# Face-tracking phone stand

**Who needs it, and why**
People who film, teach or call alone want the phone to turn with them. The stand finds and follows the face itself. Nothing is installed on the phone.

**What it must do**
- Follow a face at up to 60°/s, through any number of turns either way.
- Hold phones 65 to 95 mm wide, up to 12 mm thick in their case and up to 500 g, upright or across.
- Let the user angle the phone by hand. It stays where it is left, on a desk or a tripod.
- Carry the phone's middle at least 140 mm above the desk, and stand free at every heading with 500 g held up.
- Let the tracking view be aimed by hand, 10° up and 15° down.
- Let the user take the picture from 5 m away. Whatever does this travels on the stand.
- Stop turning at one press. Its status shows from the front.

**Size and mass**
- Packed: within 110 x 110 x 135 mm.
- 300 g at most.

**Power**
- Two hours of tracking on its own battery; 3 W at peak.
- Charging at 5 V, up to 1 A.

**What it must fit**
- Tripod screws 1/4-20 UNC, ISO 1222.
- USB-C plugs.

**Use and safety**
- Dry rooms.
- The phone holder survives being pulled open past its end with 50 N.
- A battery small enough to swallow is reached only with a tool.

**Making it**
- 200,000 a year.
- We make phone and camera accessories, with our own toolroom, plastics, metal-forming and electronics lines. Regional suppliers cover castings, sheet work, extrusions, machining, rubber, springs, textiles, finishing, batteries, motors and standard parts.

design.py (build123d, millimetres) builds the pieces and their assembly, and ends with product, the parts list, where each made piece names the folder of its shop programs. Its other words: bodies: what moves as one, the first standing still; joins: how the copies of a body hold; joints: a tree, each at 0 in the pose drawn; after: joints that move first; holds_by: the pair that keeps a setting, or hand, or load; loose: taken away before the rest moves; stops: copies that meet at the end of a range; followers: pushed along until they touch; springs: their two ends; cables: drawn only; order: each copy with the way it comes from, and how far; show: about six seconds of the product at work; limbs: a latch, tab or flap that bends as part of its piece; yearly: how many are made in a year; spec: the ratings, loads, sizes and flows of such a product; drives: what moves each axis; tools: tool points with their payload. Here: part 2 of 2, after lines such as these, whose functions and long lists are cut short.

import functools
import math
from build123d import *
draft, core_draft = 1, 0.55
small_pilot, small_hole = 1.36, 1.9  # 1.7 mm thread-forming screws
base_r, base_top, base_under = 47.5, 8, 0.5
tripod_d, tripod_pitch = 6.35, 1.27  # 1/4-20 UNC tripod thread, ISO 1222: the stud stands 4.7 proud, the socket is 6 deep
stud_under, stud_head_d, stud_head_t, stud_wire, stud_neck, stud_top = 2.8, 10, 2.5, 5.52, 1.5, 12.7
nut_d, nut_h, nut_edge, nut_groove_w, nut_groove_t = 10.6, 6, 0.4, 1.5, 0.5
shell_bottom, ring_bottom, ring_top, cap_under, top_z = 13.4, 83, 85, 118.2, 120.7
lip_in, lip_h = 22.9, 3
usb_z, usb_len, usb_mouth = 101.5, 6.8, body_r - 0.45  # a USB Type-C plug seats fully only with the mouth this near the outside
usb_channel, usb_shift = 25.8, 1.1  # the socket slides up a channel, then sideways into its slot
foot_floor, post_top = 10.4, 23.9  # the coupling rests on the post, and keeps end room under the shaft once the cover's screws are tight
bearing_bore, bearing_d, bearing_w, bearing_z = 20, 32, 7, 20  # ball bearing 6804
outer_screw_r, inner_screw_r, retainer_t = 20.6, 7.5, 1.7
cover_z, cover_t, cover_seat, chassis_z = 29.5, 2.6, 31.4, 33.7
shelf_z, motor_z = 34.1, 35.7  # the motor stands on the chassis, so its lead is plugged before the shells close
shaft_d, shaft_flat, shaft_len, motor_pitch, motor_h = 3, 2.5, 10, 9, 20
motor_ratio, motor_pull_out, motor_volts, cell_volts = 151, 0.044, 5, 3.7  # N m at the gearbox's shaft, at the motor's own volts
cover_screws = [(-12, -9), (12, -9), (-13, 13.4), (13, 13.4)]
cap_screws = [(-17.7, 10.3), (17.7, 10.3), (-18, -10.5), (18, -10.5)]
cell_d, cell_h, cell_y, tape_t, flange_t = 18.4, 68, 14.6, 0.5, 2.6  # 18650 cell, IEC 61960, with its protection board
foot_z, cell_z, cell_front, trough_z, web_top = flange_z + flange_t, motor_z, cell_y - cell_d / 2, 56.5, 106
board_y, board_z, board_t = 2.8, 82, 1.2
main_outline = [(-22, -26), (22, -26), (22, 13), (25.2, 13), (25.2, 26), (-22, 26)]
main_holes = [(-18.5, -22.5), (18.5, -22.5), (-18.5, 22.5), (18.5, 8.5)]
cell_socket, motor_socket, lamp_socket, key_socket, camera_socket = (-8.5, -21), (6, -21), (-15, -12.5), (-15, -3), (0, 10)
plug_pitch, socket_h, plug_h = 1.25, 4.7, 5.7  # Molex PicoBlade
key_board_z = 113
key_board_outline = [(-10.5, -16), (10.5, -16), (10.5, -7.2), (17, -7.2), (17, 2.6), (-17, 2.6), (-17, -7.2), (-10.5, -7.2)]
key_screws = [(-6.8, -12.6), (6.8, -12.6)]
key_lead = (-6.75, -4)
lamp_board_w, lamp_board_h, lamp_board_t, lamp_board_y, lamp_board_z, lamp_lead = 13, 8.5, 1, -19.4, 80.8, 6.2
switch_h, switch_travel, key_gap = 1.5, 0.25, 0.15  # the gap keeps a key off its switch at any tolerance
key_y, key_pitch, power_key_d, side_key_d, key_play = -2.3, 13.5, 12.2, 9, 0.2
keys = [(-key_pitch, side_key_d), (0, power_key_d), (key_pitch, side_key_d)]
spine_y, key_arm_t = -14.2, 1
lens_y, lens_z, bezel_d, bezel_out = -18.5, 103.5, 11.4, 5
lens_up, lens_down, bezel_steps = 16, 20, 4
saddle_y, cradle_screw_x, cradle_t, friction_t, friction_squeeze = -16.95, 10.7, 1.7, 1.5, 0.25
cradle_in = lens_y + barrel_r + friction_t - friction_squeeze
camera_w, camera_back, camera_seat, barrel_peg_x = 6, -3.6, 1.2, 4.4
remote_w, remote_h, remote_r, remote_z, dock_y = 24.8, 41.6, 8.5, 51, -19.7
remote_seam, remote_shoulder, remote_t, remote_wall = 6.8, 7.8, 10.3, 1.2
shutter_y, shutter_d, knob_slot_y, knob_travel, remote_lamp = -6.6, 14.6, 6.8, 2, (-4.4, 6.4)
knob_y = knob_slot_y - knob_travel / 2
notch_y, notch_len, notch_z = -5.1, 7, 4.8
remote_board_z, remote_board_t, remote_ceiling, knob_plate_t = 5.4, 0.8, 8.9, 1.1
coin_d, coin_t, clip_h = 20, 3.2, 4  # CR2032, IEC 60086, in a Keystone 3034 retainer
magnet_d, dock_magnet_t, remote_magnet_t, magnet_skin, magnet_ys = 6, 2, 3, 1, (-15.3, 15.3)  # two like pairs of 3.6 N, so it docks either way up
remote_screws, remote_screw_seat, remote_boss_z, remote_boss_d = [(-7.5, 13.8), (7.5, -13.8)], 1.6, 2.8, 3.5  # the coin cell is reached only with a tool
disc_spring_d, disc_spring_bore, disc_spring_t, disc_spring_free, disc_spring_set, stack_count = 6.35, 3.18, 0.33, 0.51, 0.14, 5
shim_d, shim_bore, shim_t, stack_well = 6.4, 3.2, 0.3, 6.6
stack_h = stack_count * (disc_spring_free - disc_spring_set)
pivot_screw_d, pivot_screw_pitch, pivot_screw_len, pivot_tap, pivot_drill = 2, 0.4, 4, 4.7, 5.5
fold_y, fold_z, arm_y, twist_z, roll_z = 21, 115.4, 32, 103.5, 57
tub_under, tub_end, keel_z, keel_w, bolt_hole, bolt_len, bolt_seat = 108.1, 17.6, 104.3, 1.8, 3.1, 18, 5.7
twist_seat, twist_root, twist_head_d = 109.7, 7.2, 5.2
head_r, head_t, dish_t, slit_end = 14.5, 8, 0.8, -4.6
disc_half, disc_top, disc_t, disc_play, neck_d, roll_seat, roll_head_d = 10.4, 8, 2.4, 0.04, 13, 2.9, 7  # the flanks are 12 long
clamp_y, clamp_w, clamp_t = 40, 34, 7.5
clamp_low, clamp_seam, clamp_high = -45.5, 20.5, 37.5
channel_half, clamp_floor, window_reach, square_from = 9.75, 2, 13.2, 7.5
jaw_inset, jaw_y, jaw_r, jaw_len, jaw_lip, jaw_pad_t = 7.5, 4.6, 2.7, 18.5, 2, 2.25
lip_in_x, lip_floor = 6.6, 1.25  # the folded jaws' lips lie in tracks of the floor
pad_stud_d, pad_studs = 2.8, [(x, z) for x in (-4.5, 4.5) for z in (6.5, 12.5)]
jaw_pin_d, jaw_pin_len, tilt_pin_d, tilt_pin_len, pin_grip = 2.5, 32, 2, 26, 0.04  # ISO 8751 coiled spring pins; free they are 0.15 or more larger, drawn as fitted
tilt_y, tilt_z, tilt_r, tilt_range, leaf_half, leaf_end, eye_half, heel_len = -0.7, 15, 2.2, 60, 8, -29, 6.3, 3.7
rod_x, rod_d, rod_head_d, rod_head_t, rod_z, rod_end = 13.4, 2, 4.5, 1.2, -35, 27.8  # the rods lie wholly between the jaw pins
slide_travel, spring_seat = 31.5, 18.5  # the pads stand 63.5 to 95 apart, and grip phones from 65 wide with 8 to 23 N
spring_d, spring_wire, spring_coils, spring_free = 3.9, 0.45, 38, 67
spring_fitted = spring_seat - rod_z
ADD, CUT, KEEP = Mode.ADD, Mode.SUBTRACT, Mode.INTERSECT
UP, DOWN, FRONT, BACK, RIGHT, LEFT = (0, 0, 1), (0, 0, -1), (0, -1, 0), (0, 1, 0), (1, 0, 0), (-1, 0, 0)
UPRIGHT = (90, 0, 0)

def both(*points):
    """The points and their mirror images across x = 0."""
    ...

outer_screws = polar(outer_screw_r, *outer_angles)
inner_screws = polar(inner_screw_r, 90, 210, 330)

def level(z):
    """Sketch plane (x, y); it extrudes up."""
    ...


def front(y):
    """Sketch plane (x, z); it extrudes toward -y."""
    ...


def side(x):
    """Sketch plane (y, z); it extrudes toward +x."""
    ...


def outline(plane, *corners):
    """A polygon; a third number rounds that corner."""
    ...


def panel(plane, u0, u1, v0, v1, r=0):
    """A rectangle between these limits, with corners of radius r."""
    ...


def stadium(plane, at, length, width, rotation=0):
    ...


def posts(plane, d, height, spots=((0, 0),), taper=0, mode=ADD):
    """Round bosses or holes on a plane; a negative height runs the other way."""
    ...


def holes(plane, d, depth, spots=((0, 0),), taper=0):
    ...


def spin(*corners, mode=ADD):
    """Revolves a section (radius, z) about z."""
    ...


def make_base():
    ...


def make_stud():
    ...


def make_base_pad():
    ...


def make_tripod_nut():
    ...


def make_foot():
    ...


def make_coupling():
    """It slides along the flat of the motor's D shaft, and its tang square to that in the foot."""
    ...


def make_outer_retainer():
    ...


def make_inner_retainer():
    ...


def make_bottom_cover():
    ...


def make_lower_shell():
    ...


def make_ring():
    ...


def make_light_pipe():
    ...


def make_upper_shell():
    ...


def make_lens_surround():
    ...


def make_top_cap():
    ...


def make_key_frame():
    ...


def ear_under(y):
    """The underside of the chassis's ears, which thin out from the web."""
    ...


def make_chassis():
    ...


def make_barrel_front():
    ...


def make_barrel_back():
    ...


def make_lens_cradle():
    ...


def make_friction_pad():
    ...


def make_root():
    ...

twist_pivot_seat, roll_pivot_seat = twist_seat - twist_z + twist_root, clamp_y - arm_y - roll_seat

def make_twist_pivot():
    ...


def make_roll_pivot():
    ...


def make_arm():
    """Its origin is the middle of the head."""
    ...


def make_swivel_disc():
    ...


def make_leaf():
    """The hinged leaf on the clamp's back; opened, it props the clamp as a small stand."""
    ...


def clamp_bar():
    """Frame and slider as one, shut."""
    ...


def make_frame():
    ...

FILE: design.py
def make_slider():
    bores = both((rod_x, clamp_t / 2))
    with BuildPart() as part:
        add(clamp_bar())
        split(bisect_by=level(clamp_seam), keep=Keep.TOP)
        extrude(panel(front(0), -channel_half - 1, channel_half + 1, clamp_seam + 0.2, clamp_high - window_reach - 0.2), 0.8, taper=15)  # raised cross bar
        holes(level(clamp_seam), rod_d - 0.035, clamp_high - 2.5 - clamp_seam, bores)  # for the rods' knurled ends; they run on to core the rails
        holes(level(clamp_seam), rod_d + 0.6, 0.4, bores, 45)
    return part.part


def make_jaw():
    """Its origin is on its pin; it lies folded."""
    half, lip = channel_half - 0.1, lip_floor - jaw_y
    with BuildPart() as part:
        with BuildSketch(side(0)) as profile:
            Polygon((0, 0), (jaw_r, 0), (jaw_r, jaw_len - 1), (jaw_r - 1, jaw_len), (lip, jaw_len), (lip, jaw_len - jaw_lip + 0.6), (0, jaw_len - jaw_lip - 0.4), align=None)
            Circle(jaw_r)
        extrude(profile.sketch, half, both=True)
        extrude(panel(front(-0.4), -lip_in_x, lip_in_x, jaw_len - 4, jaw_len + 1), 4, mode=CUT)  # nail room in the lip
        extrude(panel(front(jaw_r), -7, 7, 4, jaw_len - 3.5, 1.5), 0.6, taper=20, mode=CUT)
        holes(side(-half), jaw_pin_d - pin_grip, 2 * half)
        holes(front(0), pad_stud_d - 0.3, -jaw_r, pad_studs)
    return part.part


def make_jaw_pad():
    with BuildPart() as part:
        extrude(panel(Plane.XY, -9, 9, 3.2, jaw_len - jaw_lip - 0.6, 1), jaw_pad_t)
        posts(Plane.XY, pad_stud_d, 0.6 - jaw_r, pad_studs)
    return part.part


def make_rod():
    with BuildPart() as part:
        spin((0, -rod_head_t), (rod_head_d / 2, -rod_head_t, 0.3), (rod_head_d / 2, 0), (rod_d / 2, 0, 0.2), (rod_d / 2, rod_end - rod_z - 0.3), (rod_d / 2 - 0.2, rod_end - rod_z), (0, rod_end - rod_z))
    return part.part


def make_spring():
    with BuildPart() as part:
        posts(Plane.XY, spring_d, spring_fitted)
        holes(Plane.XY, spring_d - 2 * spring_wire, spring_fitted)
    return part.part


# ---------------------------------------------------------------- Remote; its origin is the middle of its back, z looks out


def remote_outline(z, inset=0):
    w, h = remote_w / 2 - inset, remote_h / 2 - inset
    return panel(level(z), -w, w, -h, h, remote_r - inset)


def lanyard_hole():
    return panel(side(remote_w / 2), -18, -16.2, notch_z - 0.9, notch_z + 0.9, 0.5)


def nail_groove(x):
    return stadium(side(x * remote_w / 2), (notch_y, notch_z), notch_len, 1.9)


def make_remote_back():
    magnets, inner = [(0, y) for y in magnet_ys], remote_w / 2 - remote_wall
    with BuildPart() as part:
        extrude(remote_outline(remote_seam), -remote_seam, taper=draft)
        fillet(part.faces().sort_by(Axis.Z)[0].edges(), 2.3)
        with BuildPart(mode=CUT) as room:
            extrude(remote_outline(remote_seam, remote_wall), remote_wall - remote_seam, taper=draft)
            fillet(room.faces().sort_by(Axis.Z)[0].edges(), 1.1)
        for x in (-1, 1):  # ledges under the board
            for y in (-9.6, 9.6):
                extrude(panel(level(remote_wall), x * (inner - 1.7), x * (inner + 0.2), y - 0.55, y + 0.55), remote_board_z - remote_wall, taper=core_draft)
            stop = coin_d / 2 + 0.1  # ribs that centre the coin cell in its clip
            rib = ((stop, remote_wall), (stop + 0.03, remote_board_z - 1.2), (stop + 0.6, remote_board_z - 0.2), (inner + 0.2, remote_board_z - 0.2), (inner + 0.2, remote_wall))
            extrude(outline(front(0), *((x * u, z) for u, z in rib)), 0.55, both=True)
        posts(level(remote_wall), magnet_d + 1.9, 1.6, magnets)
        holes(level(magnet_skin), magnet_d + 0.1, remote_magnet_t, magnets)
        posts(level(remote_wall), 5.4, remote_boss_z - remote_wall, remote_screws)
        holes(Plane.XY, 3.6, remote_screw_seat, remote_screws)
        holes(Plane.XY, small_hole, remote_boss_z, remote_screws)
        for x in (-1, 1):
            extrude(nail_groove(x), -x * 0.3, taper=20, mode=CUT)
        extrude(lanyard_hole(), -6, mode=CUT)
    return part.part


def make_remote_front():
    board_top = remote_board_z + remote_board_t
    with BuildPart() as part:
        extrude(remote_outline(remote_seam), remote_shoulder - remote_seam)
        extrude(remote_outline(remote_shoulder, 0.6), remote_t - remote_shoulder, taper=45)
        fillet(part.faces().sort_by(Axis.Z)[-1].edges(), 7)
        extrude(remote_outline(board_top, remote_wall + 0.1), remote_seam - board_top)  # lip
        extrude(remote_outline(board_top, remote_wall + 1.1), 1.6, mode=CUT)
        extrude(remote_outline(board_top + 1.6, remote_wall + 1.1), remote_ceiling - board_top - 1.6, taper=50, mode=CUT)
        posts(level(remote_ceiling), remote_boss_d + 0.08, remote_boss_z - remote_ceiling, remote_screws, core_draft)  # they locate the board
        holes(level(remote_boss_z), small_pilot, 5.9, remote_screws)
        holes(level(board_top), shutter_d + 0.4, 5, [(0, shutter_y)])
        holes(level(remote_t), shutter_d + 1.6, -0.6, [(0, shutter_y)], 45)
        extrude(stadium(level(remote_t), (0, knob_slot_y), 7, 5.2, 90), -1.5, taper=20, mode=CUT)
        holes(level(remote_t), 1, -2, [remote_lamp])
    return part.part


def make_shutter_key():
    flange, plunger = remote_ceiling - 0.9, remote_board_z + remote_board_t + switch_h + key_gap
    with BuildPart() as part:
        spin((0, plunger), (1.1, plunger), (1.15, remote_t - 0.8), (6, remote_t - 0.8), (6.1, flange), (shutter_d / 2 + 0.7, flange), (shutter_d / 2 + 0.7, remote_ceiling), (shutter_d / 2, remote_ceiling),
             (shutter_d / 2, remote_t), (shutter_d / 2 - 0.8, remote_t + 0.7), (0, remote_t + 0.7))
    return part.part


def make_power_knob():
    under = remote_ceiling - knob_plate_t - 0.05
    with BuildPart() as part:
        spin((0, under), (1.8, under), (1.8, remote_t + 0.7, 1.5), (0, remote_t + 0.7))
        extrude(panel(level(under), -2.8, 2.8, -4.1, 4, 0.8), knob_plate_t)
        extrude(panel(level(under), -0.7, 0.7, -0.7, 0.7), 1.9, mode=CUT)  # fork for the switch's lever
    return part.part


# ---------------------------------------------------------------- Boards


def bare_board(corners, thickness, spots=(), d=0, r=1):
    with BuildPart() as part:
        extrude(outline(Plane.XY, *((x, y, r) for x, y in corners)), thickness)
        holes(Plane.XY, d, thickness, spots)
    return part.part


lamp_board_outline = both((lamp_board_w / 2, 0), (lamp_board_w / 2, lamp_board_h))
remote_board_inset = remote_wall + 0.4
remote_board_outline = both(*((remote_w / 2 - remote_board_inset, y * (remote_h / 2 - remote_board_inset)) for y in (-1, 1)))


def make_main_board():
    return bare_board(main_outline, board_t, main_holes, 2.2)


def make_key_board():
    return bare_board(key_board_outline, board_t, key_screws, small_hole)


def make_lamp_board():
    return bare_board(lamp_board_outline, lamp_board_t)


def make_remote_board():
    return bare_board(remote_board_outline, remote_board_t, remote_screws, remote_boss_d + 0.1, remote_r - remote_board_inset)


def make_cell_tape():
    with BuildPart() as part:
        extrude(panel(Plane.XY, -4, 4, -22, 22, 2), tape_t)
    return part.part


# ---------------------------------------------------------------- Bought parts


def pan_head(d, length, head_d, head_h, point):
    with BuildPart() as part:
        spin((0, -length), (point[0] / 2, -length), (d / 2, point[1] - length), (d / 2, 0), (head_d / 2, 0), (head_d / 2, 0.55 * head_h), (head_d / 3, head_h), (0, head_h))
        for a, b in ((0.27, 0.06), (0.06, 0.27)):
            extrude(panel(level(head_h), -a * head_d, a * head_d, -b * head_d, b * head_d), -0.55 * head_h, mode=CUT)
    return part.part


def tapping_screw(d, length):
    return pan_head(d, length, 1.9 * d, 0.83 * d, (0.2 * d, 0.8 * d))


def make_hinge_bolt():
    with BuildPart() as part:
        spin((0, -bolt_len), (1.15, -bolt_len), (1.5, 0.35 - bolt_len), (1.5, 0), (2.75, 0), (2.75, 1.7), (2.5, 2), (0, 2))
        with BuildSketch(level(2)):
            RegularPolygon(1, 6, major_radius=False)
        extrude(amount=-1.5, mode=CUT)
    return part.part


def make_locknut():
    with BuildPart() as part:
        with BuildSketch():
            RegularPolygon(2.75, 6, major_radius=False)
        extrude(amount=2.4)
        posts(level(2.4), 5.2, 1.6, taper=14)
        holes(Plane.XY, 3, 4)
    return part.part


def annulus(bore, outside, height):
    with BuildPart() as part:
        posts(Plane.XY, outside, height)
        if bore:
            holes(Plane.XY, bore, height)
    return part.part


def make_spring_stack():
    """Disc springs in series, at their fitted height: the stack stands a little into both of its seats."""
    outside, bore, t, pitch = disc_spring_d / 2, disc_spring_bore / 2, disc_spring_t, (stack_h + 0.04) / stack_count
    with BuildPart() as part:
        for k in range(stack_count):
            low, high = k * pitch - 0.02, (k + 1) * pitch - 0.02
            foot, top, land = (bore, outside, 0.3) if k % 2 else (outside, bore, -0.3)
            spin((foot, low), (foot + land, low), (top, high - t), (top, high), (top - land, high), (foot, low + t))
    return part.part


def make_pin(d, length):
    swage = 0.35 * d
    with BuildPart() as part:
        spin((0.35 * d, 0), (d / 2 - 0.1, 0), (d / 2, swage), (d / 2, length - swage), (d / 2 - 0.1, length), (0.35 * d, length))
    return part.part


def make_motor():
    with BuildPart() as part:
        for z, t in ((0, 1.2), (5.2, 0.7), (8.6, 0.8)):  # the gearbox's plates, posts and wheels
            extrude(panel(level(z), -6, 6, -5, 5, 0.6), t)
        posts(Plane.XY, 2, 9, [(-4.6, -3.6), (4.6, 3.6)])
        posts(level(2.6), 7, 2.6)
        posts(level(5.9), 4.6, 2, [(-3.2, 1.6), (3.2, -1.6), (0, 2.4)])
        posts(level(9.4), 10, motor_h - 9.4)
        extrude(panel(level(13), 4, 6.6, -2.6, 2.6), 3.5)  # terminals
        posts(Plane.XY, 4, -0.7)
        holes(level(-0.7), shaft_d + 0.06, 5.9)
        holes(Plane.XY, 1.6, 1.2, both((motor_pitch / 2, 0)))
    return part.part


def make_motor_shaft():
    with BuildPart() as part:
        posts(level(5.1), shaft_d, -5.1 - shaft_len)
        chamfer(part.faces().sort_by(Axis.Z)[0].edges(), 0.3)
        extrude(panel(level(-shaft_len), -2, 2, shaft_flat - shaft_d / 2, 2), 8.5, mode=CUT)
    return part.part


def make_cell():
    with BuildPart() as part:
        posts(Plane.XY, cell_d, cell_h)
        fillet(part.edges().filter_by(GeomType.CIRCLE), 0.8)
        extrude(panel(level(1), -2.5, 2.5, -cell_d / 2, 0), cell_h - 2)  # return strip under the sleeve
    return part.part


def make_camera():
    half = camera_w / 2
    with BuildPart() as part:
        extrude(panel(level(camera_back), -half, half, -half, half), 2.4)
        spin((0, -1.2), (2.7, -1.2), (2.7, camera_seat), (1.5, camera_seat), (1.5, 2.3, 0.5), (0, 2.3))
    return part.part


def make_usb_socket():
    """USB Type-C receptacle: mouth 8.34 x 2.56 at x = 0, on the board's face."""
    with BuildPart() as part:
        extrude(stadium(side(0), (0, 1.63), 8.94, 3.16), -usb_len)
        extrude(panel(Plane.XY, -usb_len, -2, -3.4, 3.4), 0.3)
        extrude(stadium(side(0), (0, 1.63), 8.34, 2.56), -6.2, mode=CUT)
        extrude(panel(side(-6.2), -3.35, 3.35, 1.28, 1.98), 4.5)
    return part.part


def make_socket(ways):
    half = (ways * plug_pitch + 1.75) / 2
    with BuildPart() as part:
        extrude(panel(Plane.XY, -half, half, -1.85, 1.85), socket_h)
        extrude(panel(level(1.5), 0.55 - half, half - 0.55, -1.3, 1.3), socket_h, mode=CUT)
        extrude(panel(level(1.5), -0.6, 0.6, 1, 2), socket_h, mode=CUT)
    return part.part


def make_plug(ways):
    half = (ways * plug_pitch + 1.75) / 2
    with BuildPart() as part:
        extrude(panel(level(1.5), 0.53 - half, half - 0.53, -1.32, 1.32), socket_h - 1.5)
        extrude(panel(level(1.5), -0.5, 0.5, 1, 1.8), socket_h - 1.5)  # key
        extrude(panel(level(socket_h), -half, half, -1.6, 1.8), plug_h - socket_h)
    return part.part


def make_flat_socket():
    with BuildPart() as part:
        extrude(panel(Plane.XY, -8, 8, -2.8, 2.8), 2)
        extrude(panel(level(0.7), -6.3, 6.3, 0, 2.8), 0.5, mode=CUT)
    return part.part


def make_switch():
    with BuildPart() as part:
        extrude(panel(Plane.XY, -2.6, 2.6, -2.6, 2.6, 0.8), 1)
        holes(level(1), 2.1, -0.6)
    return part.part


def make_switch_button():
    with BuildPart() as part:
        posts(level(0.4 + switch_travel), 2, switch_h - 0.4 - switch_travel)
    return part.part


def make_slide_switch():
    with BuildPart() as part:
        extrude(panel(Plane.XY, -1.4, 1.4, -3.35, 3.35), switch_h)
        extrude(panel(level(0.5), -0.7, 0.7, -0.65 - knob_travel / 2, 0.65 + knob_travel / 2), switch_h, mode=CUT)
    return part.part


def make_switch_lever():
    with BuildPart() as part:
        extrude(panel(level(0.5), -0.65, 0.65, -0.65, 0.65), 2.7)
    return part.part


def make_coin_clip():
    """Keystone 3034 surface-mount retainer; it hangs under z = 0, and the cell slides in from +x."""
    leg, t = coin_d / 2 + 0.38, 0.25
    with BuildPart() as part:
        plan = [(7.4, 8.6), (5.4, leg + t), (-3.6, leg + t), (-7.5, 9.2), (-9.2, 7.6)]
        extrude(outline(level(-clip_h), *plan, *((x, -y) for x, y in reversed(plan))), t, dir=UP)
        for y in (-1, 1):
            extrude(outline(side(0), (y * leg, -clip_h), (y * (leg + t), -clip_h), (y * (leg + t), -t), (y * (leg + 1.2), -t), (y * (leg + 1.2), 0), (y * leg, 0)), 2.5, both=True)
            touch = 0.03 - coin_t  # two leaves press the cell onto the board's pad
            leaf = [(5, t - clip_h), (-1, touch), (-2, touch), (-2, touch - t), (-1, touch - t), (5, -clip_h)]
            extrude(outline(front(y * 3), *leaf), 1.2, both=True)
    return part.part


def at(point, direction):
    """A place whose z points along the direction."""
    return Plane(point, z_dir=direction).location


lens = Location((0, lens_y, lens_z), UPRIGHT)
remote = Location((0, dock_y, remote_z), UPRIGHT)
remote_face = remote * Location((0, 0, remote_board_z + remote_board_t))
board_face = Location((0, board_y - board_t, board_z), UPRIGHT)
clamp = Location((0, clamp_y, roll_z))
low_jaw = clamp * Location((0, jaw_y, clamp_low + jaw_inset))
high_jaw = clamp * Location((0, jaw_y, clamp_high - jaw_inset), (0, 180, 0))
fold_stack, twist_stack, roll_stack = at((bolt_seat, fold_y, fold_z), RIGHT), Location((0, arm_y, twist_seat)), at((0, arm_y + roll_seat, roll_z), FRONT)
on_shim, on_stack = Location((0, 0, shim_t)), Location((0, 0, shim_t + stack_h))
key_spots = [(x, key_y, key_board_z + board_t) for x, _ in keys]

if __name__ == "__main__":
    screw_6, screw_8, small_screw = tapping_screw(2, 6), tapping_screw(2, 8), tapping_screw(1.7, 5)
    motor_screw, pivot_screw = pan_head(1.6, 3, 3.2, 1.3, (1.2, 0.2)), pan_head(pivot_screw_d, pivot_screw_len, 4, 1.6, (1.5, 0.24))
    base_pad, jaw, jaw_pad, rod, spring, pin = make_base_pad(), make_jaw(), make_jaw_pad(), make_rod(), make_spring(), make_pin(jaw_pin_d, jaw_pin_len)
    shim, spring_stack, switch, button = annulus(shim_bore, shim_d, shim_t), make_spring_stack(), make_switch(), make_switch_button()
    dock_magnet, remote_magnet, remote_screw = annulus(0, magnet_d, dock_magnet_t), annulus(0, magnet_d, remote_magnet_t), tapping_screw(1.7, 6)
    socket_3, socket_4, plug_3, plug_4 = make_socket(3), make_socket(4), make_plug(3), make_plug(4)
    assembly = Compound(children=[
        Location() * make_base(),  # Base-1
        Location((0, 0, stud_under)) * make_stud(),  # Stud-1
        *[Location((0, 0, 0), (0, 0, a)) * base_pad for a in range(0, 360, 90)],  # Base pad
        Location() * make_foot(),  # Foot-1
        Location((0, 0, base_top)) * make_tripod_nut(),  # Tripod nut-1
        Location((0, 0, bearing_z)) * annulus(23.9, bearing_d, bearing_w),  # Bearing outer ring-1
        Location((0, 0, bearing_z)) * annulus(bearing_bore, 23.8, bearing_w),  # Bearing inner ring-1
        Location() * make_outer_retainer(),  # Outer retainer-1
        *[at((x, y, bearing_z - 2), DOWN) * screw_8 for x, y in outer_screws],  # Foot screw
        Location((0, 0, bearing_z - retainer_t)) * make_inner_retainer(),  # Inner retainer-1
        *[at((x, y, bearing_z - retainer_t), DOWN) * screw_6 for x, y in inner_screws],  # Retainer screw
        Location() * make_bottom_cover(),  # Bottom cover-1
        *[at((x, y, cover_seat), DOWN) * screw_6 for x, y in cover_screws],  # Cover screw
        Location((0, 0, motor_z)) * make_motor(),  # Pan motor-1
        Location((0, 0, motor_z)) * make_motor_shaft(),  # Pan motor shaft-1
        *[at((x, y, shelf_z), DOWN) * motor_screw for x, y in both((motor_pitch / 2, 0))],  # Motor screw
        Location((0, 0, post_top)) * make_coupling(),  # Coupling-1
        Location() * make_lower_shell(),  # Lower shell-1
        *[at((0, dock_y, remote_z + y), BACK) * dock_magnet for y in magnet_ys],  # Magnet
        Location() * make_ring(),  # Red ring-1
        at((0, 0.1 - lip_in, ring_bottom), FRONT) * make_light_pipe(),  # Light pipe-1
        Location((0, lamp_board_y, lamp_board_z), UPRIGHT) * make_lamp_board(),  # Indicator board-1
        Location() * make_upper_shell(),  # Upper shell-1
        Location() * make_lens_surround(),  # Lens surround-1
        lens * make_barrel_front(),  # Barrel front-1
        lens * make_barrel_back(),  # Barrel back-1
        lens * make_camera(),  # Camera-1
        Location() * make_lens_cradle(),  # Lens cradle-1
        Location((0, cradle_in, lens_z), UPRIGHT) * make_friction_pad(),  # Friction pad-1
        *[at((x, saddle_y + cradle_t, z), BACK) * small_screw for x, z in both((cradle_screw_x, lens_z))],  # Cradle screw
        Location() * make_top_cap(),  # Top cap-1
        Location() * make_key_frame(),  # Key frame-1
        Location((0, 0, key_board_z)) * make_key_board(),  # Key board-1
        *[Location(spot) * switch for spot in key_spots],  # Key switch
        *[Location(spot) * button for spot in key_spots],  # Key switch button
        *[at((x, y, key_board_z), DOWN) * small_screw for x, y in key_screws],  # Key board screw
        Location() * make_chassis(),  # Chassis-1
        *[at((x, y, ear_under(y)), DOWN) * screw_8 for x, y in cap_screws],  # Cap screw
        Location((0, cell_front, trough_z + 23), UPRIGHT) * make_cell_tape(),  # Cell tape-1
        Location((0, cell_y, cell_z)) * make_cell(),  # Cell-1
        Location((0, board_y, board_z), UPRIGHT) * make_main_board(),  # Main board-1
        *[board_face * Location(spot) * screw_6 for spot in main_holes],  # Board screw
        board_face * Location((usb_mouth, usb_z - board_z)) * make_usb_socket(),  # Charging socket-1
        board_face * Location(camera_socket) * make_flat_socket(),  # Camera socket-1
        *[board_face * Location(spot) * socket_3 for spot in (cell_socket, lamp_socket)],  # Three-way socket
        *[board_face * Location(spot) * plug_3 for spot in (cell_socket, lamp_socket)],  # Three-way plug
        *[board_face * Location(spot) * socket_4 for spot in (motor_socket, key_socket)],  # Four-way socket
        *[board_face * Location(spot) * plug_4 for spot in (motor_socket, key_socket)],  # Four-way plug
        Location((0, fold_y, fold_z)) * make_root(),  # Arm root-1
        fold_stack * shim,  # Hinge shim-1
        fold_stack * on_shim * spring_stack,  # Hinge washer-1
        fold_stack * on_stack * make_hinge_bolt(),  # Hinge bolt-1
        Plane((-bolt_seat, fold_y, fold_z), x_dir=BACK, z_dir=LEFT).location * make_locknut(),  # Locknut-1
        Location((0, arm_y, roll_z)) * make_arm(),  # Arm-1
        Location((0, arm_y, twist_z - twist_root)) * make_twist_pivot(),  # Twist pivot-1
        twist_stack * shim,  # Twist shim-1
        twist_stack * on_shim * spring_stack,  # Twist washer-1
        twist_stack * on_stack * pivot_screw,  # Twist screw-1
        Location((0, arm_y, roll_z)) * make_swivel_disc(),  # Swivel disc-1
        roll_stack * shim,  # Roll shim-1
        roll_stack * on_shim * spring_stack,  # Roll washer-1
        roll_stack * on_stack * pivot_screw,  # Roll screw-1
        clamp * make_leaf(),  # Leaf-1
        clamp * Location((0, 0, 0), UPRIGHT) * make_roll_pivot(),  # Roll pivot-1
        clamp * at((-tilt_pin_len / 2, tilt_y, tilt_z), RIGHT) * make_pin(tilt_pin_d, tilt_pin_len),  # Tilt pin-1
        clamp * make_frame(),  # Clamp frame-1
        clamp * make_slider(),  # Slider-1
        *[clamp * Location((x * rod_x, clamp_t / 2, rod_z)) * rod for x in (-1, 1)],  # Rod
        *[clamp * Location((x * rod_x, clamp_t / 2, rod_z)) * spring for x in (-1, 1)],  # Spring
        *[place * jaw for place in (low_jaw, high_jaw)],  # Jaw
        *[place * Location((0, 0, 0), UPRIGHT) * jaw_pad for place in (low_jaw, high_jaw)],  # Jaw pad
        *[place * at((-jaw_pin_len / 2, 0, 0), RIGHT) * pin for place in (low_jaw, high_jaw)],  # Jaw pin
        remote * make_remote_back(),  # Remote back-1
        *[remote * Location((0, y, magnet_skin)) * remote_magnet for y in magnet_ys],  # Remote magnet
        remote * Location((0, 0, remote_board_z)) * make_remote_board(),  # Remote board-1
        remote * Location((0, 0, remote_board_z)) * make_coin_clip(),  # Coin clip-1
        remote * Location((0, 0, remote_board_z - coin_t)) * annulus(0, coin_d, coin_t),  # Coin cell-1
        remote_face * Location((0, shutter_y)) * switch,  # Shutter switch-1
        remote_face * Location((0, shutter_y)) * button,  # Shutter switch button-1
        remote_face * Location((0, knob_slot_y)) * make_slide_switch(),  # Slide switch-1
        remote_face * Location((0, knob_y)) * make_switch_lever(),  # Slide switch lever-1
        remote * Location((0, shutter_y)) * make_shutter_key(),  # Shutter key-1
        remote * Location((0, knob_y)) * make_power_knob(),  # Power knob-1
        remote * make_remote_front(),  # Remote front-1
        *[remote * at((x, y, remote_screw_seat), DOWN) * remote_screw for x, y in remote_screws],  # Remote screw
    ])


def copies(name, count):
    return [f"{name}-{k + 1}" for k in range(count)]


def made(folder, material="ABS", finish="#303134 plastic"):
    return {"folder": folder, "material": material, "finish": finish}


def unit(name, finish, material, grams):
    return {"bought": name, "finish": finish, "material": material, "grams": grams}


def pivot(folder, seat):
    top = seat + shim_t + stack_h
    return {**made(folder, "cold-heading steel C10C", "blackened steel"),
            "threads": [{"male": False, "d": pivot_screw_d, "pitch": pivot_screw_pitch, "from": [0, 0, top], "to": [0, 0, top - pivot_tap]}]}


def put(names, way=None, travel=20):
    step = {"put": [names] if isinstance(names, str) else names}
    return {**step, "from": way, "travel": travel} if way else step


def on_board(spot, height):
    """A point this high over the main board's face."""
    return [spot[0], board_y - board_t - height, board_z + spot[1]]


def lead(colours, *stations):
    """The cores of a lead, side by side; a station is a point, the lead's direction there, and the way across it."""
    offsets = [(k - (len(colours) - 1) / 2) * plug_pitch for k in range(len(colours))]
    return [{"d": 0.8, "finish": f"{colour} plastic", "through": [["turret", [round(p + offset * a, 2) for p, a in zip(point, across)], way] for point, way, across in stations]}
            for colour, offset in zip(colours, offsets)]


gear_motor = f"two-phase stepper gear motor 10 x 12, 5 V, 39 ohm, gearbox {motor_ratio}:1"
tact_switch, slide_switch = "tact switch 5.2 x 5.2 x 1.5, 12 V 50 mA, operating force 2.6 N", "slide switch 6.7 x 2.8, 12 V 100 mA"
disc_springs = (f"stack of {stack_count} disc spring washers {disc_spring_d} x {disc_spring_bore} x {disc_spring_t} in series, "
                f"free height {stack_count * disc_spring_free:.2f}, 170 N as fitted")
key_names = ["gesture key", "power key", "rotate key"]
key_angle = math.degrees(math.asin((key_gap + switch_travel) / (key_y - spine_y)))
spring_lines = [[x * rod_x, clamp_y + clamp_t / 2] for x in (-1, 1)]
phone_at, payload_kg = [0, clamp_y + clamp_t + 4, roll_z], 0.5
shutter_at, knob_at = ([0, dock_y - remote_t, remote_z + y] for y in (shutter_y, knob_y))

product = {
    "name": "Face-tracking phone stand",
    "yearly": 200000,
    "pieces": {
        "Base": made("base"),
        "Stud": {**made("stud", "cold-heading steel C10C", "nickel"),
                 "threads": [{"male": True, "d": tripod_d, "pitch": tripod_pitch, "from": [0, 0, stud_head_t + stud_neck], "to": [0, 0, stud_top - stud_under]}]},
        "Base pad": made("base_pad", "rubber EPDM", "black rubber"),
        "Foot": made("foot"),
        "Tripod nut": {**made("tripod_nut", "brass C360", "brass"), "threads": [{"male": False, "d": tripod_d, "pitch": tripod_pitch, "from": [0, 0, 0], "to": [0, 0, nut_h]}]},
        "Outer retainer": made("outer_retainer", "acetal (POM)", "white plastic"),
        "Inner retainer": made("inner_retainer", "acetal (POM)", "white plastic"),
        "Coupling": made("coupling", "acetal (POM)", "white plastic"),
        "Bottom cover": made("bottom_cover"),
        "Lower shell": made("lower_shell"),
        "Red ring": made("ring", finish="#f0161c plastic"),
        "Light pipe": made("light_pipe", "PC", "#26262a clear"),
        "Upper shell": made("upper_shell"),
        "Lens surround": made("lens_surround"),
        "Barrel front": made("barrel_front", finish="#1c1c1e plastic"),
        "Barrel back": made("barrel_back", finish="#1c1c1e plastic"),
        "Lens cradle": made("lens_cradle"),
        "Friction pad": made("friction_pad", "rubber NBR", "black rubber"),
        "Top cap": made("top_cap"),
        "Key frame": made("key_frame"),
        "Chassis": made("chassis"),
        "Cell tape": made("cell_tape", "foam", "black rubber"),
        "Main board": made("main_board", "FR4", "green"),
        "Key board": made("key_board", "FR4", "green"),
        "Indicator board": made("lamp_board", "FR4", "black"),

        "Remote board": made("remote_board", "FR4", "black"),
        "Arm root": made("root"),
        "Arm": made("arm"),
        "Twist pivot": pivot("twist_pivot", twist_pivot_seat),
        "Roll pivot": pivot("roll_pivot", roll_pivot_seat),
        "Swivel disc": made("swivel_disc", "acetal (POM)"),
        "Leaf": made("leaf"),
        "Clamp frame": made("frame"),
        "Slider": made("slider"),
        "Rod": made("rod", "stainless steel 304", "stainless steel"),
        "Spring": made("spring", "spring steel", "steel"),
        "Jaw": made("jaw"),
        "Jaw pad": made("jaw_pad", "silicone", "black rubber"),
        "Remote back": made("remote_back"),
        "Remote front": made("remote_front"),
        "Shutter key": made("shutter_key"),
        "Power knob": made("power_knob"),
        # One shielded bearing, drawn as its two rings; motor and switches are each one unit, drawn as housing and moving part
        "Bearing outer ring": {"bought": "BEARING 6804", "grams": 11},
        "Bearing inner ring": {"bought": "BEARING 6804", "grams": 7},
        "Pan motor": {**unit(gear_motor, "steel", "steel", 10.2),
                      "threads": [{"male": False, "d": 1.6, "pitch": 0.35, "from": [x, y, 0], "to": [x, y, 1.2]} for x, y in both((motor_pitch / 2, 0))]},
        "Pan motor shaft": unit(gear_motor, "steel", "steel", 0.8),
        "Cell": unit("lithium-ion cell 18650, 3.7 V 1200 mAh, with protection board, thermistor and lead", "blue plastic", "steel", 39),
        "Camera": unit("camera module GC0308, 6 x 6, 2.8 V, with 24-way flat cable", "#27408b plastic", "glass", 0.5),
        "Charging socket": unit("USB-C receptacle, 6 pins, 5 V 3 A", "stainless steel", "stainless steel", 0.6),
        "Camera socket": unit("flat cable socket, 24 ways, 0.5 pitch", "white plastic", "PA6", 0.3),
        "Three-way socket": unit("PicoBlade header, 3 ways, 1 A", "white plastic", "PA6", 0.1),
        "Three-way plug": unit("PicoBlade plug, 3 ways, 1 A", "white plastic", "PA6", 0.1),
        "Four-way socket": unit("PicoBlade header, 4 ways, 1 A", "white plastic", "PA6", 0.1),
        "Four-way plug": unit("PicoBlade plug, 4 ways, 1 A", "white plastic", "PA6", 0.1),
        "Key switch": unit(tact_switch, "stainless steel", "PA6", 0.08),
        "Key switch button": unit(tact_switch, "brass", "brass", 0.02),
        "Shutter switch": unit(tact_switch, "stainless steel", "PA6", 0.08),
        "Shutter switch button": unit(tact_switch, "brass", "brass", 0.02),
        "Slide switch": unit(slide_switch, "stainless steel", "PA6", 0.1),
        "Slide switch lever": unit(slide_switch, "black plastic", "PA6", 0.01),
        "Coin cell": unit("coin cell CR2032, 3 V", "stainless steel", "stainless steel", 3),
        "Coin clip": unit("surface-mount retainer clip for a 20 mm coin cell, Keystone 3034", "nickel", "phosphor bronze", 0.8),
        "Magnet": {"bought": f"MAGNET {magnet_d}x{dock_magnet_t}"},
        "Remote magnet": {"bought": f"MAGNET {magnet_d}x{remote_magnet_t}"},
        **{name: {"bought": "TAPPING 2x8"} for name in ("Foot screw", "Cap screw")},
        **{name: {"bought": "TAPPING 2x6"} for name in ("Retainer screw", "Cover screw", "Board screw")},
        **{name: {"bought": "TAPPING 1.7x5"} for name in ("Cradle screw", "Key board screw")},
        "Remote screw": {"bought": "TAPPING 1.7x6", "finish": "blackened steel"},
        "Motor screw": {"bought": "ISO7045 M1.6x3"},
        "Hinge bolt": {**unit(f"low head socket screw DIN 7984 M3 x {bolt_len}", "blackened steel", "steel", 1.1),
                       "threads": [{"male": True, "d": 3, "pitch": 0.5, "from": [0, 0, 12 - bolt_len], "to": [0, 0, -bolt_len]}]},
        "Locknut": {"bought": "ISO10511 M3"},
        **{f"{name} shim": unit(f"hardened shim washer {shim_d} x {shim_bore} x {shim_t}", "blackened steel", "steel", 0.06) for name in ("Hinge", "Twist", "Roll")},
        **{f"{name} washer": unit(disc_springs, "blackened steel", "spring steel", 0.3) for name in ("Hinge", "Twist", "Roll")},
        **{f"{name} screw": {"bought": f"ISO7045 M{pivot_screw_d}x{pivot_screw_len}", "finish": "blackened steel"} for name in ("Twist", "Roll")},
        "Tilt pin": unit(f"coiled spring pin ISO 8751, {tilt_pin_d} x {tilt_pin_len}", "blackened steel", "spring steel", 0.3),
        "Jaw pin": unit(f"coiled spring pin ISO 8751, {jaw_pin_d} x {jaw_pin_len}", "blackened steel", "spring steel", 0.6),
    },
    "bodies": {
        "base": ["Base-1", "Stud-1", *copies("Base pad", 4), "Foot-1", "Tripod nut-1", "Bearing outer ring-1", "Outer retainer-1", *copies("Foot screw", 3), "Pan motor shaft-1", "Coupling-1"],
        "turret": ["Bottom cover-1", "Bearing inner ring-1", "Inner retainer-1", *copies("Retainer screw", 3), *copies("Cover screw", 4), "Pan motor-1", *copies("Motor screw", 2),
                   "Lower shell-1", *copies("Magnet", 2), "Red ring-1", "Light pipe-1", "Indicator board-1", "Upper shell-1", "Lens surround-1", "Lens cradle-1", "Friction pad-1",
                   *copies("Cradle screw", 2), "Top cap-1", "Key frame-1", "Key board-1", *copies("Key switch", 3), *copies("Key board screw", 2),
                   "Chassis-1", *copies("Cap screw", 4), "Cell tape-1", "Cell-1", "Main board-1", *copies("Board screw", 4), "Charging socket-1", "Camera socket-1",
                   *copies("Three-way socket", 2), *copies("Three-way plug", 2), *copies("Four-way socket", 2), *copies("Four-way plug", 2)],
        "lens": ["Barrel front-1", "Barrel back-1", "Camera-1"],
        "root": ["Arm root-1", "Hinge bolt-1", "Locknut-1", "Hinge shim-1", "Hinge washer-1"],
        "arm": ["Arm-1", "Twist pivot-1", "Twist screw-1", "Twist washer-1", "Twist shim-1", "Swivel disc-1"],
        "leaf": ["Leaf-1", "Roll pivot-1", "Roll screw-1", "Roll washer-1", "Roll shim-1", "Tilt pin-1"],
        "clamp": ["Clamp frame-1", *copies("Spring", 2)],
        "slider": ["Slider-1", *copies("Rod", 2)],
        "fixed jaw": ["Jaw-1", "Jaw pad-1", "Jaw pin-1"],
        "sliding jaw": ["Jaw-2", "Jaw pad-2", "Jaw pin-2"],
        "remote": ["Remote back-1", "Remote front-1", *copies("Remote screw", 2), *copies("Remote magnet", 2), "Remote board-1", "Coin clip-1", "Coin cell-1", "Shutter switch-1", "Slide switch-1"],
        "shutter": ["Shutter key-1"],
        "shutter button": ["Shutter switch button-1"],
        **{f"{name} button": [f"Key switch button-{k}"] for k, name in enumerate(key_names, 1)},
        "knob": ["Power knob-1", "Slide switch lever-1"],
    },
    "joins": [
        ["Base-1", "Stud-1", "overmould"],
        *[[pad, "Base-1", "glue"] for pad in copies("Base pad", 4)],
        ["Foot-1", "Tripod nut-1", "overmould"],
        ["Bearing outer ring-1", "Foot-1", "press"],
        ["Bearing inner ring-1", "Bottom cover-1", "press"],
        *[[magnet, "Lower shell-1", "glue"] for magnet in copies("Magnet", 2)],
        ["Light pipe-1", "Red ring-1", "glue"],
        ["Indicator board-1", "Red ring-1", "glue"],
        ["Barrel back-1", "Barrel front-1", "glue"],
        ["Friction pad-1", "Lens cradle-1", "glue"],
        *[[part, "Key board-1", "solder"] for part in copies("Key switch", 3)],
        ["Cell tape-1", "Chassis-1", "glue"],
        ["Cell-1", "Cell tape-1", "glue"],
        *[[part, "Main board-1", "solder"] for part in ("Charging socket-1", "Camera socket-1", *copies("Three-way socket", 2), *copies("Four-way socket", 2))],
        *[[f"{ways}-way plug-{k}", f"{ways}-way socket-{k}", "press"] for ways in ("Three", "Four") for k in (1, 2)],  # friction-locked; they unplug by hand
        *[[screw, "Pan motor-1", "glue"] for screw in copies("Motor screw", 2)],  # thread lock
        ["Arm-1", "Twist pivot-1", "overmould"],
        ["Leaf-1", "Roll pivot-1", "overmould"],
        ["Swivel disc-1", "Arm-1", "snap"],
        ["Tilt pin-1", "Leaf-1", "press"],
        *[[rod, "Slider-1", "press"] for rod in copies("Rod", 2)],
        *[[f"Jaw pad-{k}", f"Jaw-{k}", "press"] for k in (1, 2)],
        *[[f"Jaw pin-{k}", f"Jaw-{k}", "press"] for k in (1, 2)],
        *[[magnet, "Remote back-1", "glue"] for magnet in copies("Remote magnet", 2)],
        *[[part, "Remote board-1", "solder"] for part in ("Coin clip-1", "Shutter switch-1", "Slide switch-1")],
    ],
    "joints": [
        {"name": "pan", "type": "hinge", "on": "base", "moves": "turret", "at": [0, 0, bearing_z + bearing_w / 2], "axis": UP},
        {"name": "lens tilt", "type": "hinge", "on": "turret", "moves": "lens", "at": [0, lens_y, lens_z], "axis": LEFT, "range": [-lens_down, lens_up],
         "holds_by": ["Friction pad-1", "Barrel back-1"]},
        # On its own base the stand carries a phone at a fold of 150 or more; lower angles are for stowing, or for a tripod
        {"name": "fold", "type": "hinge", "on": "turret", "moves": "root", "at": [0, fold_y, fold_z], "axis": RIGHT, "range": [0, 180], "holds_by": ["Arm root-1", "Top cap-1"]},
        # Twist, roll and tilt are free at any fold that lifts the clamp clear of the body
        {"name": "twist", "type": "hinge", "on": "root", "moves": "arm", "at": [0, arm_y, twist_z], "axis": UP, "after": {"fold": 180}, "holds_by": ["Arm-1", "Arm root-1"]},
        {"name": "roll", "type": "hinge", "on": "arm", "moves": "leaf", "at": [0, arm_y + head_t / 2, roll_z], "axis": BACK, "after": {"fold": 180},
         "holds_by": ["Leaf-1", "Swivel disc-1"]},
        {"name": "tilt", "type": "hinge", "on": "leaf", "moves": "clamp", "at": [0, clamp_y + tilt_y, roll_z + tilt_z], "axis": RIGHT, "range": [0, tilt_range],
         "after": {"fold": 180, "roll": 180}, "holds_by": ["Tilt pin-1", "Clamp frame-1"]},
        {"name": "grip", "type": "slide", "on": "clamp", "moves": "slider", "at": [0, clamp_y + clamp_t / 2, roll_z + clamp_seam], "axis": UP, "range": [0, slide_travel]},
        {"name": "fixed jaw", "type": "hinge", "on": "clamp", "moves": "fixed jaw", "at": list(low_jaw.position), "axis": LEFT, "range": [0, 90], "holds_by": ["Jaw pin-1", "Clamp frame-1"]},
        {"name": "sliding jaw", "type": "hinge", "on": "slider", "moves": "sliding jaw", "at": list(high_jaw.position), "axis": RIGHT, "range": [0, 90], "holds_by": ["Jaw pin-2", "Slider-1"]},
        # Magnets hold the remote in its dock, and it comes right out; the shutter switch's dome returns its key
        {"name": "undock", "type": "slide", "on": "turret", "moves": "remote", "at": [0, dock_y, remote_z], "axis": FRONT, "range": [0, 20], "loose": True},
        {"name": "shutter", "type": "slide", "on": "remote", "moves": "shutter", "at": shutter_at, "axis": BACK, "range": [0, key_gap + switch_travel], "holds_by": "hand"},
        {"name": "shutter switch", "type": "slide", "on": "remote", "moves": "shutter button", "at": shutter_at, "axis": BACK, "range": [0, switch_travel]},
        *[{"name": f"{name} switch", "type": "slide", "on": "turret", "moves": f"{name} button", "at": list(spot), "axis": DOWN, "range": [0, switch_travel]} for name, spot in zip(key_names, key_spots)],
        {"name": "remote power", "type": "slide", "on": "remote", "moves": "knob", "at": knob_at, "axis": UP, "range": [0, knob_travel], "holds_by": ["Slide switch lever-1", "Slide switch-1"]},
    ],
    "limbs": [{"name": name, "of": "Key frame-1", "box": [[x - d / 2 - 0.55, key_y - 6.8, key_board_z], [x + d / 2 + 0.55, key_y + 6.8, top_z + 1]], "at": [x, spine_y, cap_under - key_arm_t / 2],
               "axis": LEFT, "range": [0, key_angle]} for name, (x, d) in zip(key_names, keys)],
    "followers": [{"joint": "shutter switch", "between": ["Shutter switch button-1", "Shutter key-1"], "toward": -1},
                  *[{"joint": f"{name} switch", "between": [f"Key switch button-{k}", "Key frame-1"], "toward": -1} for k, name in enumerate(key_names, 1)]],
    "stops": [
        {"joint": "lens tilt", "at": lens_up, "between": ["Barrel front-1", "Lens surround-1"]},
        {"joint": "lens tilt", "at": -lens_down, "between": ["Barrel back-1", "Lens surround-1"]},
        *[{"joint": "fold", "at": end, "between": ["Arm root-1", "Top cap-1"]} for end in (0, 180)],
        *[{"joint": "tilt", "at": end, "between": ["Clamp frame-1", "Leaf-1"]} for end in (0, tilt_range)],
        {"joint": "grip", "at": 0, "between": ["Slider-1", "Clamp frame-1"]},
        {"joint": "grip", "at": slide_travel, "between": ["Rod-1", "Clamp frame-1"]},
        *[{"joint": "fixed jaw", "at": end, "between": ["Jaw-1", "Clamp frame-1"]} for end in (0, 90)],
        {"joint": "sliding jaw", "at": 0, "between": ["Jaw-2", "Clamp frame-1"]},
        {"joint": "sliding jaw", "at": 90, "between": ["Jaw-2", "Slider-1"]},
        {"joint": "shutter", "at": 0, "between": ["Shutter key-1", "Remote front-1"]},
        {"joint": "shutter switch", "at": switch_travel, "between": ["Shutter switch button-1", "Shutter switch-1"]},
        *[{"joint": "remote power", "at": end, "between": ["Slide switch lever-1", "Slide switch-1"]} for end in (0, knob_travel)],
        *[{"joint": f"{name} switch", "at": switch_travel, "between": [f"Key switch button-{k}", f"Key switch-{k}"]} for k, name in enumerate(key_names, 1)],
    ],
    "springs": [{"copy": f"Spring-{k + 1}", "from": ["slider", [*line, roll_z + rod_z]], "to": ["clamp", [*line, roll_z + spring_seat]]} for k, line in enumerate(spring_lines)],
    "drives": [{"joint": "pan", "by": ["Pan motor-1", "Pan motor shaft-1"], "rated": 0.02, "peak": round(motor_pull_out * cell_volts / motor_volts, 3), "speed": 60, "brake": False}],
    "tools": [{"on": "Clamp frame-1", "at": phone_at, "payload_kg": payload_kg}],
    # Rails: VBUS, 5 V 1 A, from the USB-C socket to the charger. Cell, 3.7 V, 0.8 A at most, over the cell lead to the lamps and the latching power switch.
    # From that switch: the motor driver (3.7 V, 0.2 A) and the regulators for 3.3 V (processor, flash; 0.35 A) and 2.8 V (camera; 0.03 A).
    # Motor: two phases of 39 ohm on the dual H-bridge, over the motor lead. Camera: the processor's camera port, over the flat cable.
    # Keys: the key lead; the power key latches the supply on, and a long press drops it, which stops the drive. Lamps: the indicator lead.
    # The remote runs on its own 3 V coin cell. All leads turn with the body, so none crosses the pan joint.
    "cables": [
        *lead(["blue", "black", "red", "yellow"], (on_board(motor_socket, plug_h), FRONT, RIGHT), ([6.5, -8.5, 68], UP, RIGHT), ([7, -11.7, 73], FRONT, RIGHT), ([7.5, -15, 67], DOWN, RIGHT),
              ([8, -14.5, 58], DOWN, RIGHT), ([11, -9, motor_z + 15], [0.7, 0.7, 0], [0.7, -0.7, 0]), ([12, -3, motor_z + 15], [-0.5, 0.87, 0], [0.87, 0.5, 0]), ([6.6, 0, motor_z + 15], LEFT, BACK)),
        *lead(["red", "black", "white"], (on_board(cell_socket, plug_h), FRONT, RIGHT), ([-8.5, -11, 55], DOWN, RIGHT), ([-7.2, -3, 49], BACK, [0.5, 0, -0.87]), ([-6.9, 8.6, 49], BACK, DOWN)),
        *lead(["red", "white", "green"], (on_board(lamp_socket, plug_h), FRONT, RIGHT), ([-8, -10.5, 77], [0.5, 0, 0.87], RIGHT), ([0, lamp_board_y, lamp_board_z + lamp_lead], FRONT, RIGHT)),
        *lead(["black", "white", "red", "yellow"], (on_board(key_socket, plug_h), FRONT, RIGHT), ([-14, -9.5, 86], UP, RIGHT), ([-9, -7, 102], UP, [0.7, 0.7, 0]), ([*key_lead, key_board_z], UP, BACK)),
        # The camera's flat cable is 5 wide and 60 long, with a 24-way end; drawn as its middle line
        {"d": 0.3, "finish": "#c8842a plastic", "through": [["lens", [0, lens_y + 2.1, lens_z - camera_w / 2], DOWN], ["lens", [0, lens_y + 2.1, lens_z - 7], DOWN], ["turret", [0, -10.8, 90], BACK],
                                                           ["turret", [0, -5.8, 96], UP], ["turret", [0, -5.8, 104], UP], ["turret", [0, -2.6, 108], BACK], ["turret", [0, 0.6, 104], DOWN],
                                                           ["turret", on_board((camera_socket[0], camera_socket[1] + 2.8), 0.95), DOWN]]},
    ],
    "order": [
        *[{"group": f"jaw {k}", "steps": [put(f"Jaw-{k}"), put(f"Jaw pad-{k}", FRONT)]} for k in (1, 2)],
        {"group": "slider", "steps": [put("Slider-1"), put("@jaw 2", BACK), put("Jaw pin-2", LEFT, 40)]},
        # Leaf and arm are moulded round their pivots
        {"group": "leaf", "steps": [put("Roll pivot-1"), put("Leaf-1", FRONT), *[put(part, FRONT) for part in ("Swivel disc-1", "Roll shim-1", "Roll washer-1", "Roll screw-1")]]},
        {"group": "arm", "steps": [put("Twist pivot-1"), put("Arm-1", DOWN)]},
        {"group": "clamp", "steps": [put("Clamp frame-1"), put("@slider", UP, 30), put(copies("Spring", 2), DOWN, 70), put(copies("Rod", 2), DOWN, 85),
                                     put("@jaw 1", BACK), put("Jaw pin-1", LEFT, 40), put("@leaf", FRONT), put("Tilt pin-1", RIGHT, 35)]},
        {"group": "barrel", "steps": [put("Barrel front-1"), put("Camera-1", BACK), put("Barrel back-1", BACK)]},
        {"group": "cradle", "steps": [put("Lens cradle-1"), put("Friction pad-1", FRONT)]},
        {"group": "lens", "steps": [put("Lens surround-1"), put("@barrel", BACK), put("@cradle", BACK), put(copies("Cradle screw", 2), BACK)]},
        {"group": "key board", "steps": [put("Key board-1"), *[put([f"Key switch-{k}", f"Key switch button-{k}"], UP) for k in (1, 2, 3)]]},
        {"group": "main board", "steps": [put("Main board-1"), put(["Charging socket-1", "Camera socket-1", *copies("Three-way socket", 2), *copies("Four-way socket", 2)], FRONT)]},
        {"group": "chassis", "steps": [put("Chassis-1"), put(["Pan motor-1", "Pan motor shaft-1"], FRONT, 25), put(copies("Motor screw", 2), DOWN),
                                       put("@main board", FRONT, 25), put(copies("Board screw", 4), FRONT), put("Cell tape-1", BACK), put("Cell-1", BACK),
                                       put(["Three-way plug-1", "Four-way plug-1"], FRONT)]},
        {"group": "ring", "steps": [put("Red ring-1"), put("Light pipe-1", BACK, 8), put("Indicator board-1", UP)]},
        {"group": "lower shell", "steps": [put("Lower shell-1"), put(copies("Magnet", 2), FRONT)]},
        {"group": "root", "steps": [put("Arm root-1"), put("Hinge shim-1", RIGHT, 10), put("Hinge washer-1", RIGHT, 10)]},
        # The hinge bolt is tightened until the arm turns with its 0.62 N m
        {"group": "cap", "steps": [put("Top cap-1"), put("@root", UP), put("Locknut-1", LEFT), put("Hinge bolt-1", RIGHT, 30), put("@arm", DOWN), put("Twist shim-1", UP), put("Twist washer-1", UP),
                                   put("Twist screw-1", UP), put("Key frame-1", DOWN), put("@key board", DOWN), put(copies("Key board screw", 2), DOWN)]},
        {"group": "foot", "steps": [put("Tripod nut-1"), put("Foot-1", UP)]},  # the foot is moulded round the nut
        # The flat cable is latched through the upper shell's open top and lens notch, before the lens goes in; keys and indicator are plugged below that shell's rim
        {"group": "body", "steps": [
            put("Upper shell-1"), {"put": ["@chassis"], "path": [[-usb_shift, 0, 0], [0, 0, -80]]}, put("@lens", UP, 35), put("@cap", UP, 80), put(copies("Cap screw", 4), DOWN, 80),
            put("Four-way plug-2", FRONT, 40), put("@ring", DOWN, 70), put("Three-way plug-2", FRONT, 40), put("@lower shell", DOWN, 70), put("Bottom cover-1", DOWN, 45),
            put(copies("Cover screw", 4), DOWN, 30), put("Coupling-1", DOWN, 25), put("Outer retainer-1", DOWN), put(["Bearing inner ring-1", "Bearing outer ring-1"], DOWN),
            put("Inner retainer-1", DOWN), put(copies("Retainer screw", 3), DOWN), put("@foot", DOWN), put(copies("Foot screw", 3), DOWN, 25), put("@clamp", DOWN, 30)]},
        {"group": "remote board", "steps": [put("Remote board-1"), put(["Shutter switch-1", "Shutter switch button-1"], FRONT), put(["Slide switch-1", "Slide switch lever-1"], FRONT),
                                            put("Coin clip-1", BACK), put("Coin cell-1", RIGHT, 25)]},
        {"group": "remote back", "steps": [put("Remote back-1"), put(copies("Remote magnet", 2), FRONT)]},
        {"group": "remote", "steps": [put("Remote front-1"), put("Power knob-1", BACK), put("Shutter key-1", BACK), put("@remote board", BACK), put("@remote back", BACK),
                                      put(copies("Remote screw", 2), BACK)]},
        # The base is moulded round the stud, and screws into the foot
        put("Stud-1"), put("Base-1", UP), put(copies("Base pad", 4), DOWN, 5), put("@body", UP), put("@remote", FRONT),
    ],
    "show": [
        {"move": {"fold": 180}, "seconds": 1.3},
        {"move": {"fixed jaw": 90, "sliding jaw": 90, "roll": 180}, "seconds": 0.9},
        {"move": {"grip": 20, "tilt": 15, "lens tilt": 12}, "seconds": 0.7},
        {"light": True, "seconds": 0.3},
        {"move": {"pan": 60}, "seconds": 1},
        {"move": {"pan": -120}, "seconds": 3},
        {"move": {"twist": 180}, "seconds": 0.8},
    ],
    # 3 W is the peak; tracking takes about 2 W of the cell's 4.4 Wh
    "spec": {"size": [95, 95, None], "grams": 270, "volts": cell_volts, "watts": 3, "run_hours": 2, "mates": [["Tripod nut-1", "1/4-20"]],
             "loads": [{"on": "Clamp frame-1", "newtons": 9.81 * payload_kg, "way": DOWN, "at": phone_at},
                       *[{"joint": joint, "newtons": hand} for joint, hand in (("fold", 20), ("tilt", 10), ("grip", 50), ("fixed jaw", 30), ("sliding jaw", 30))]]},
}
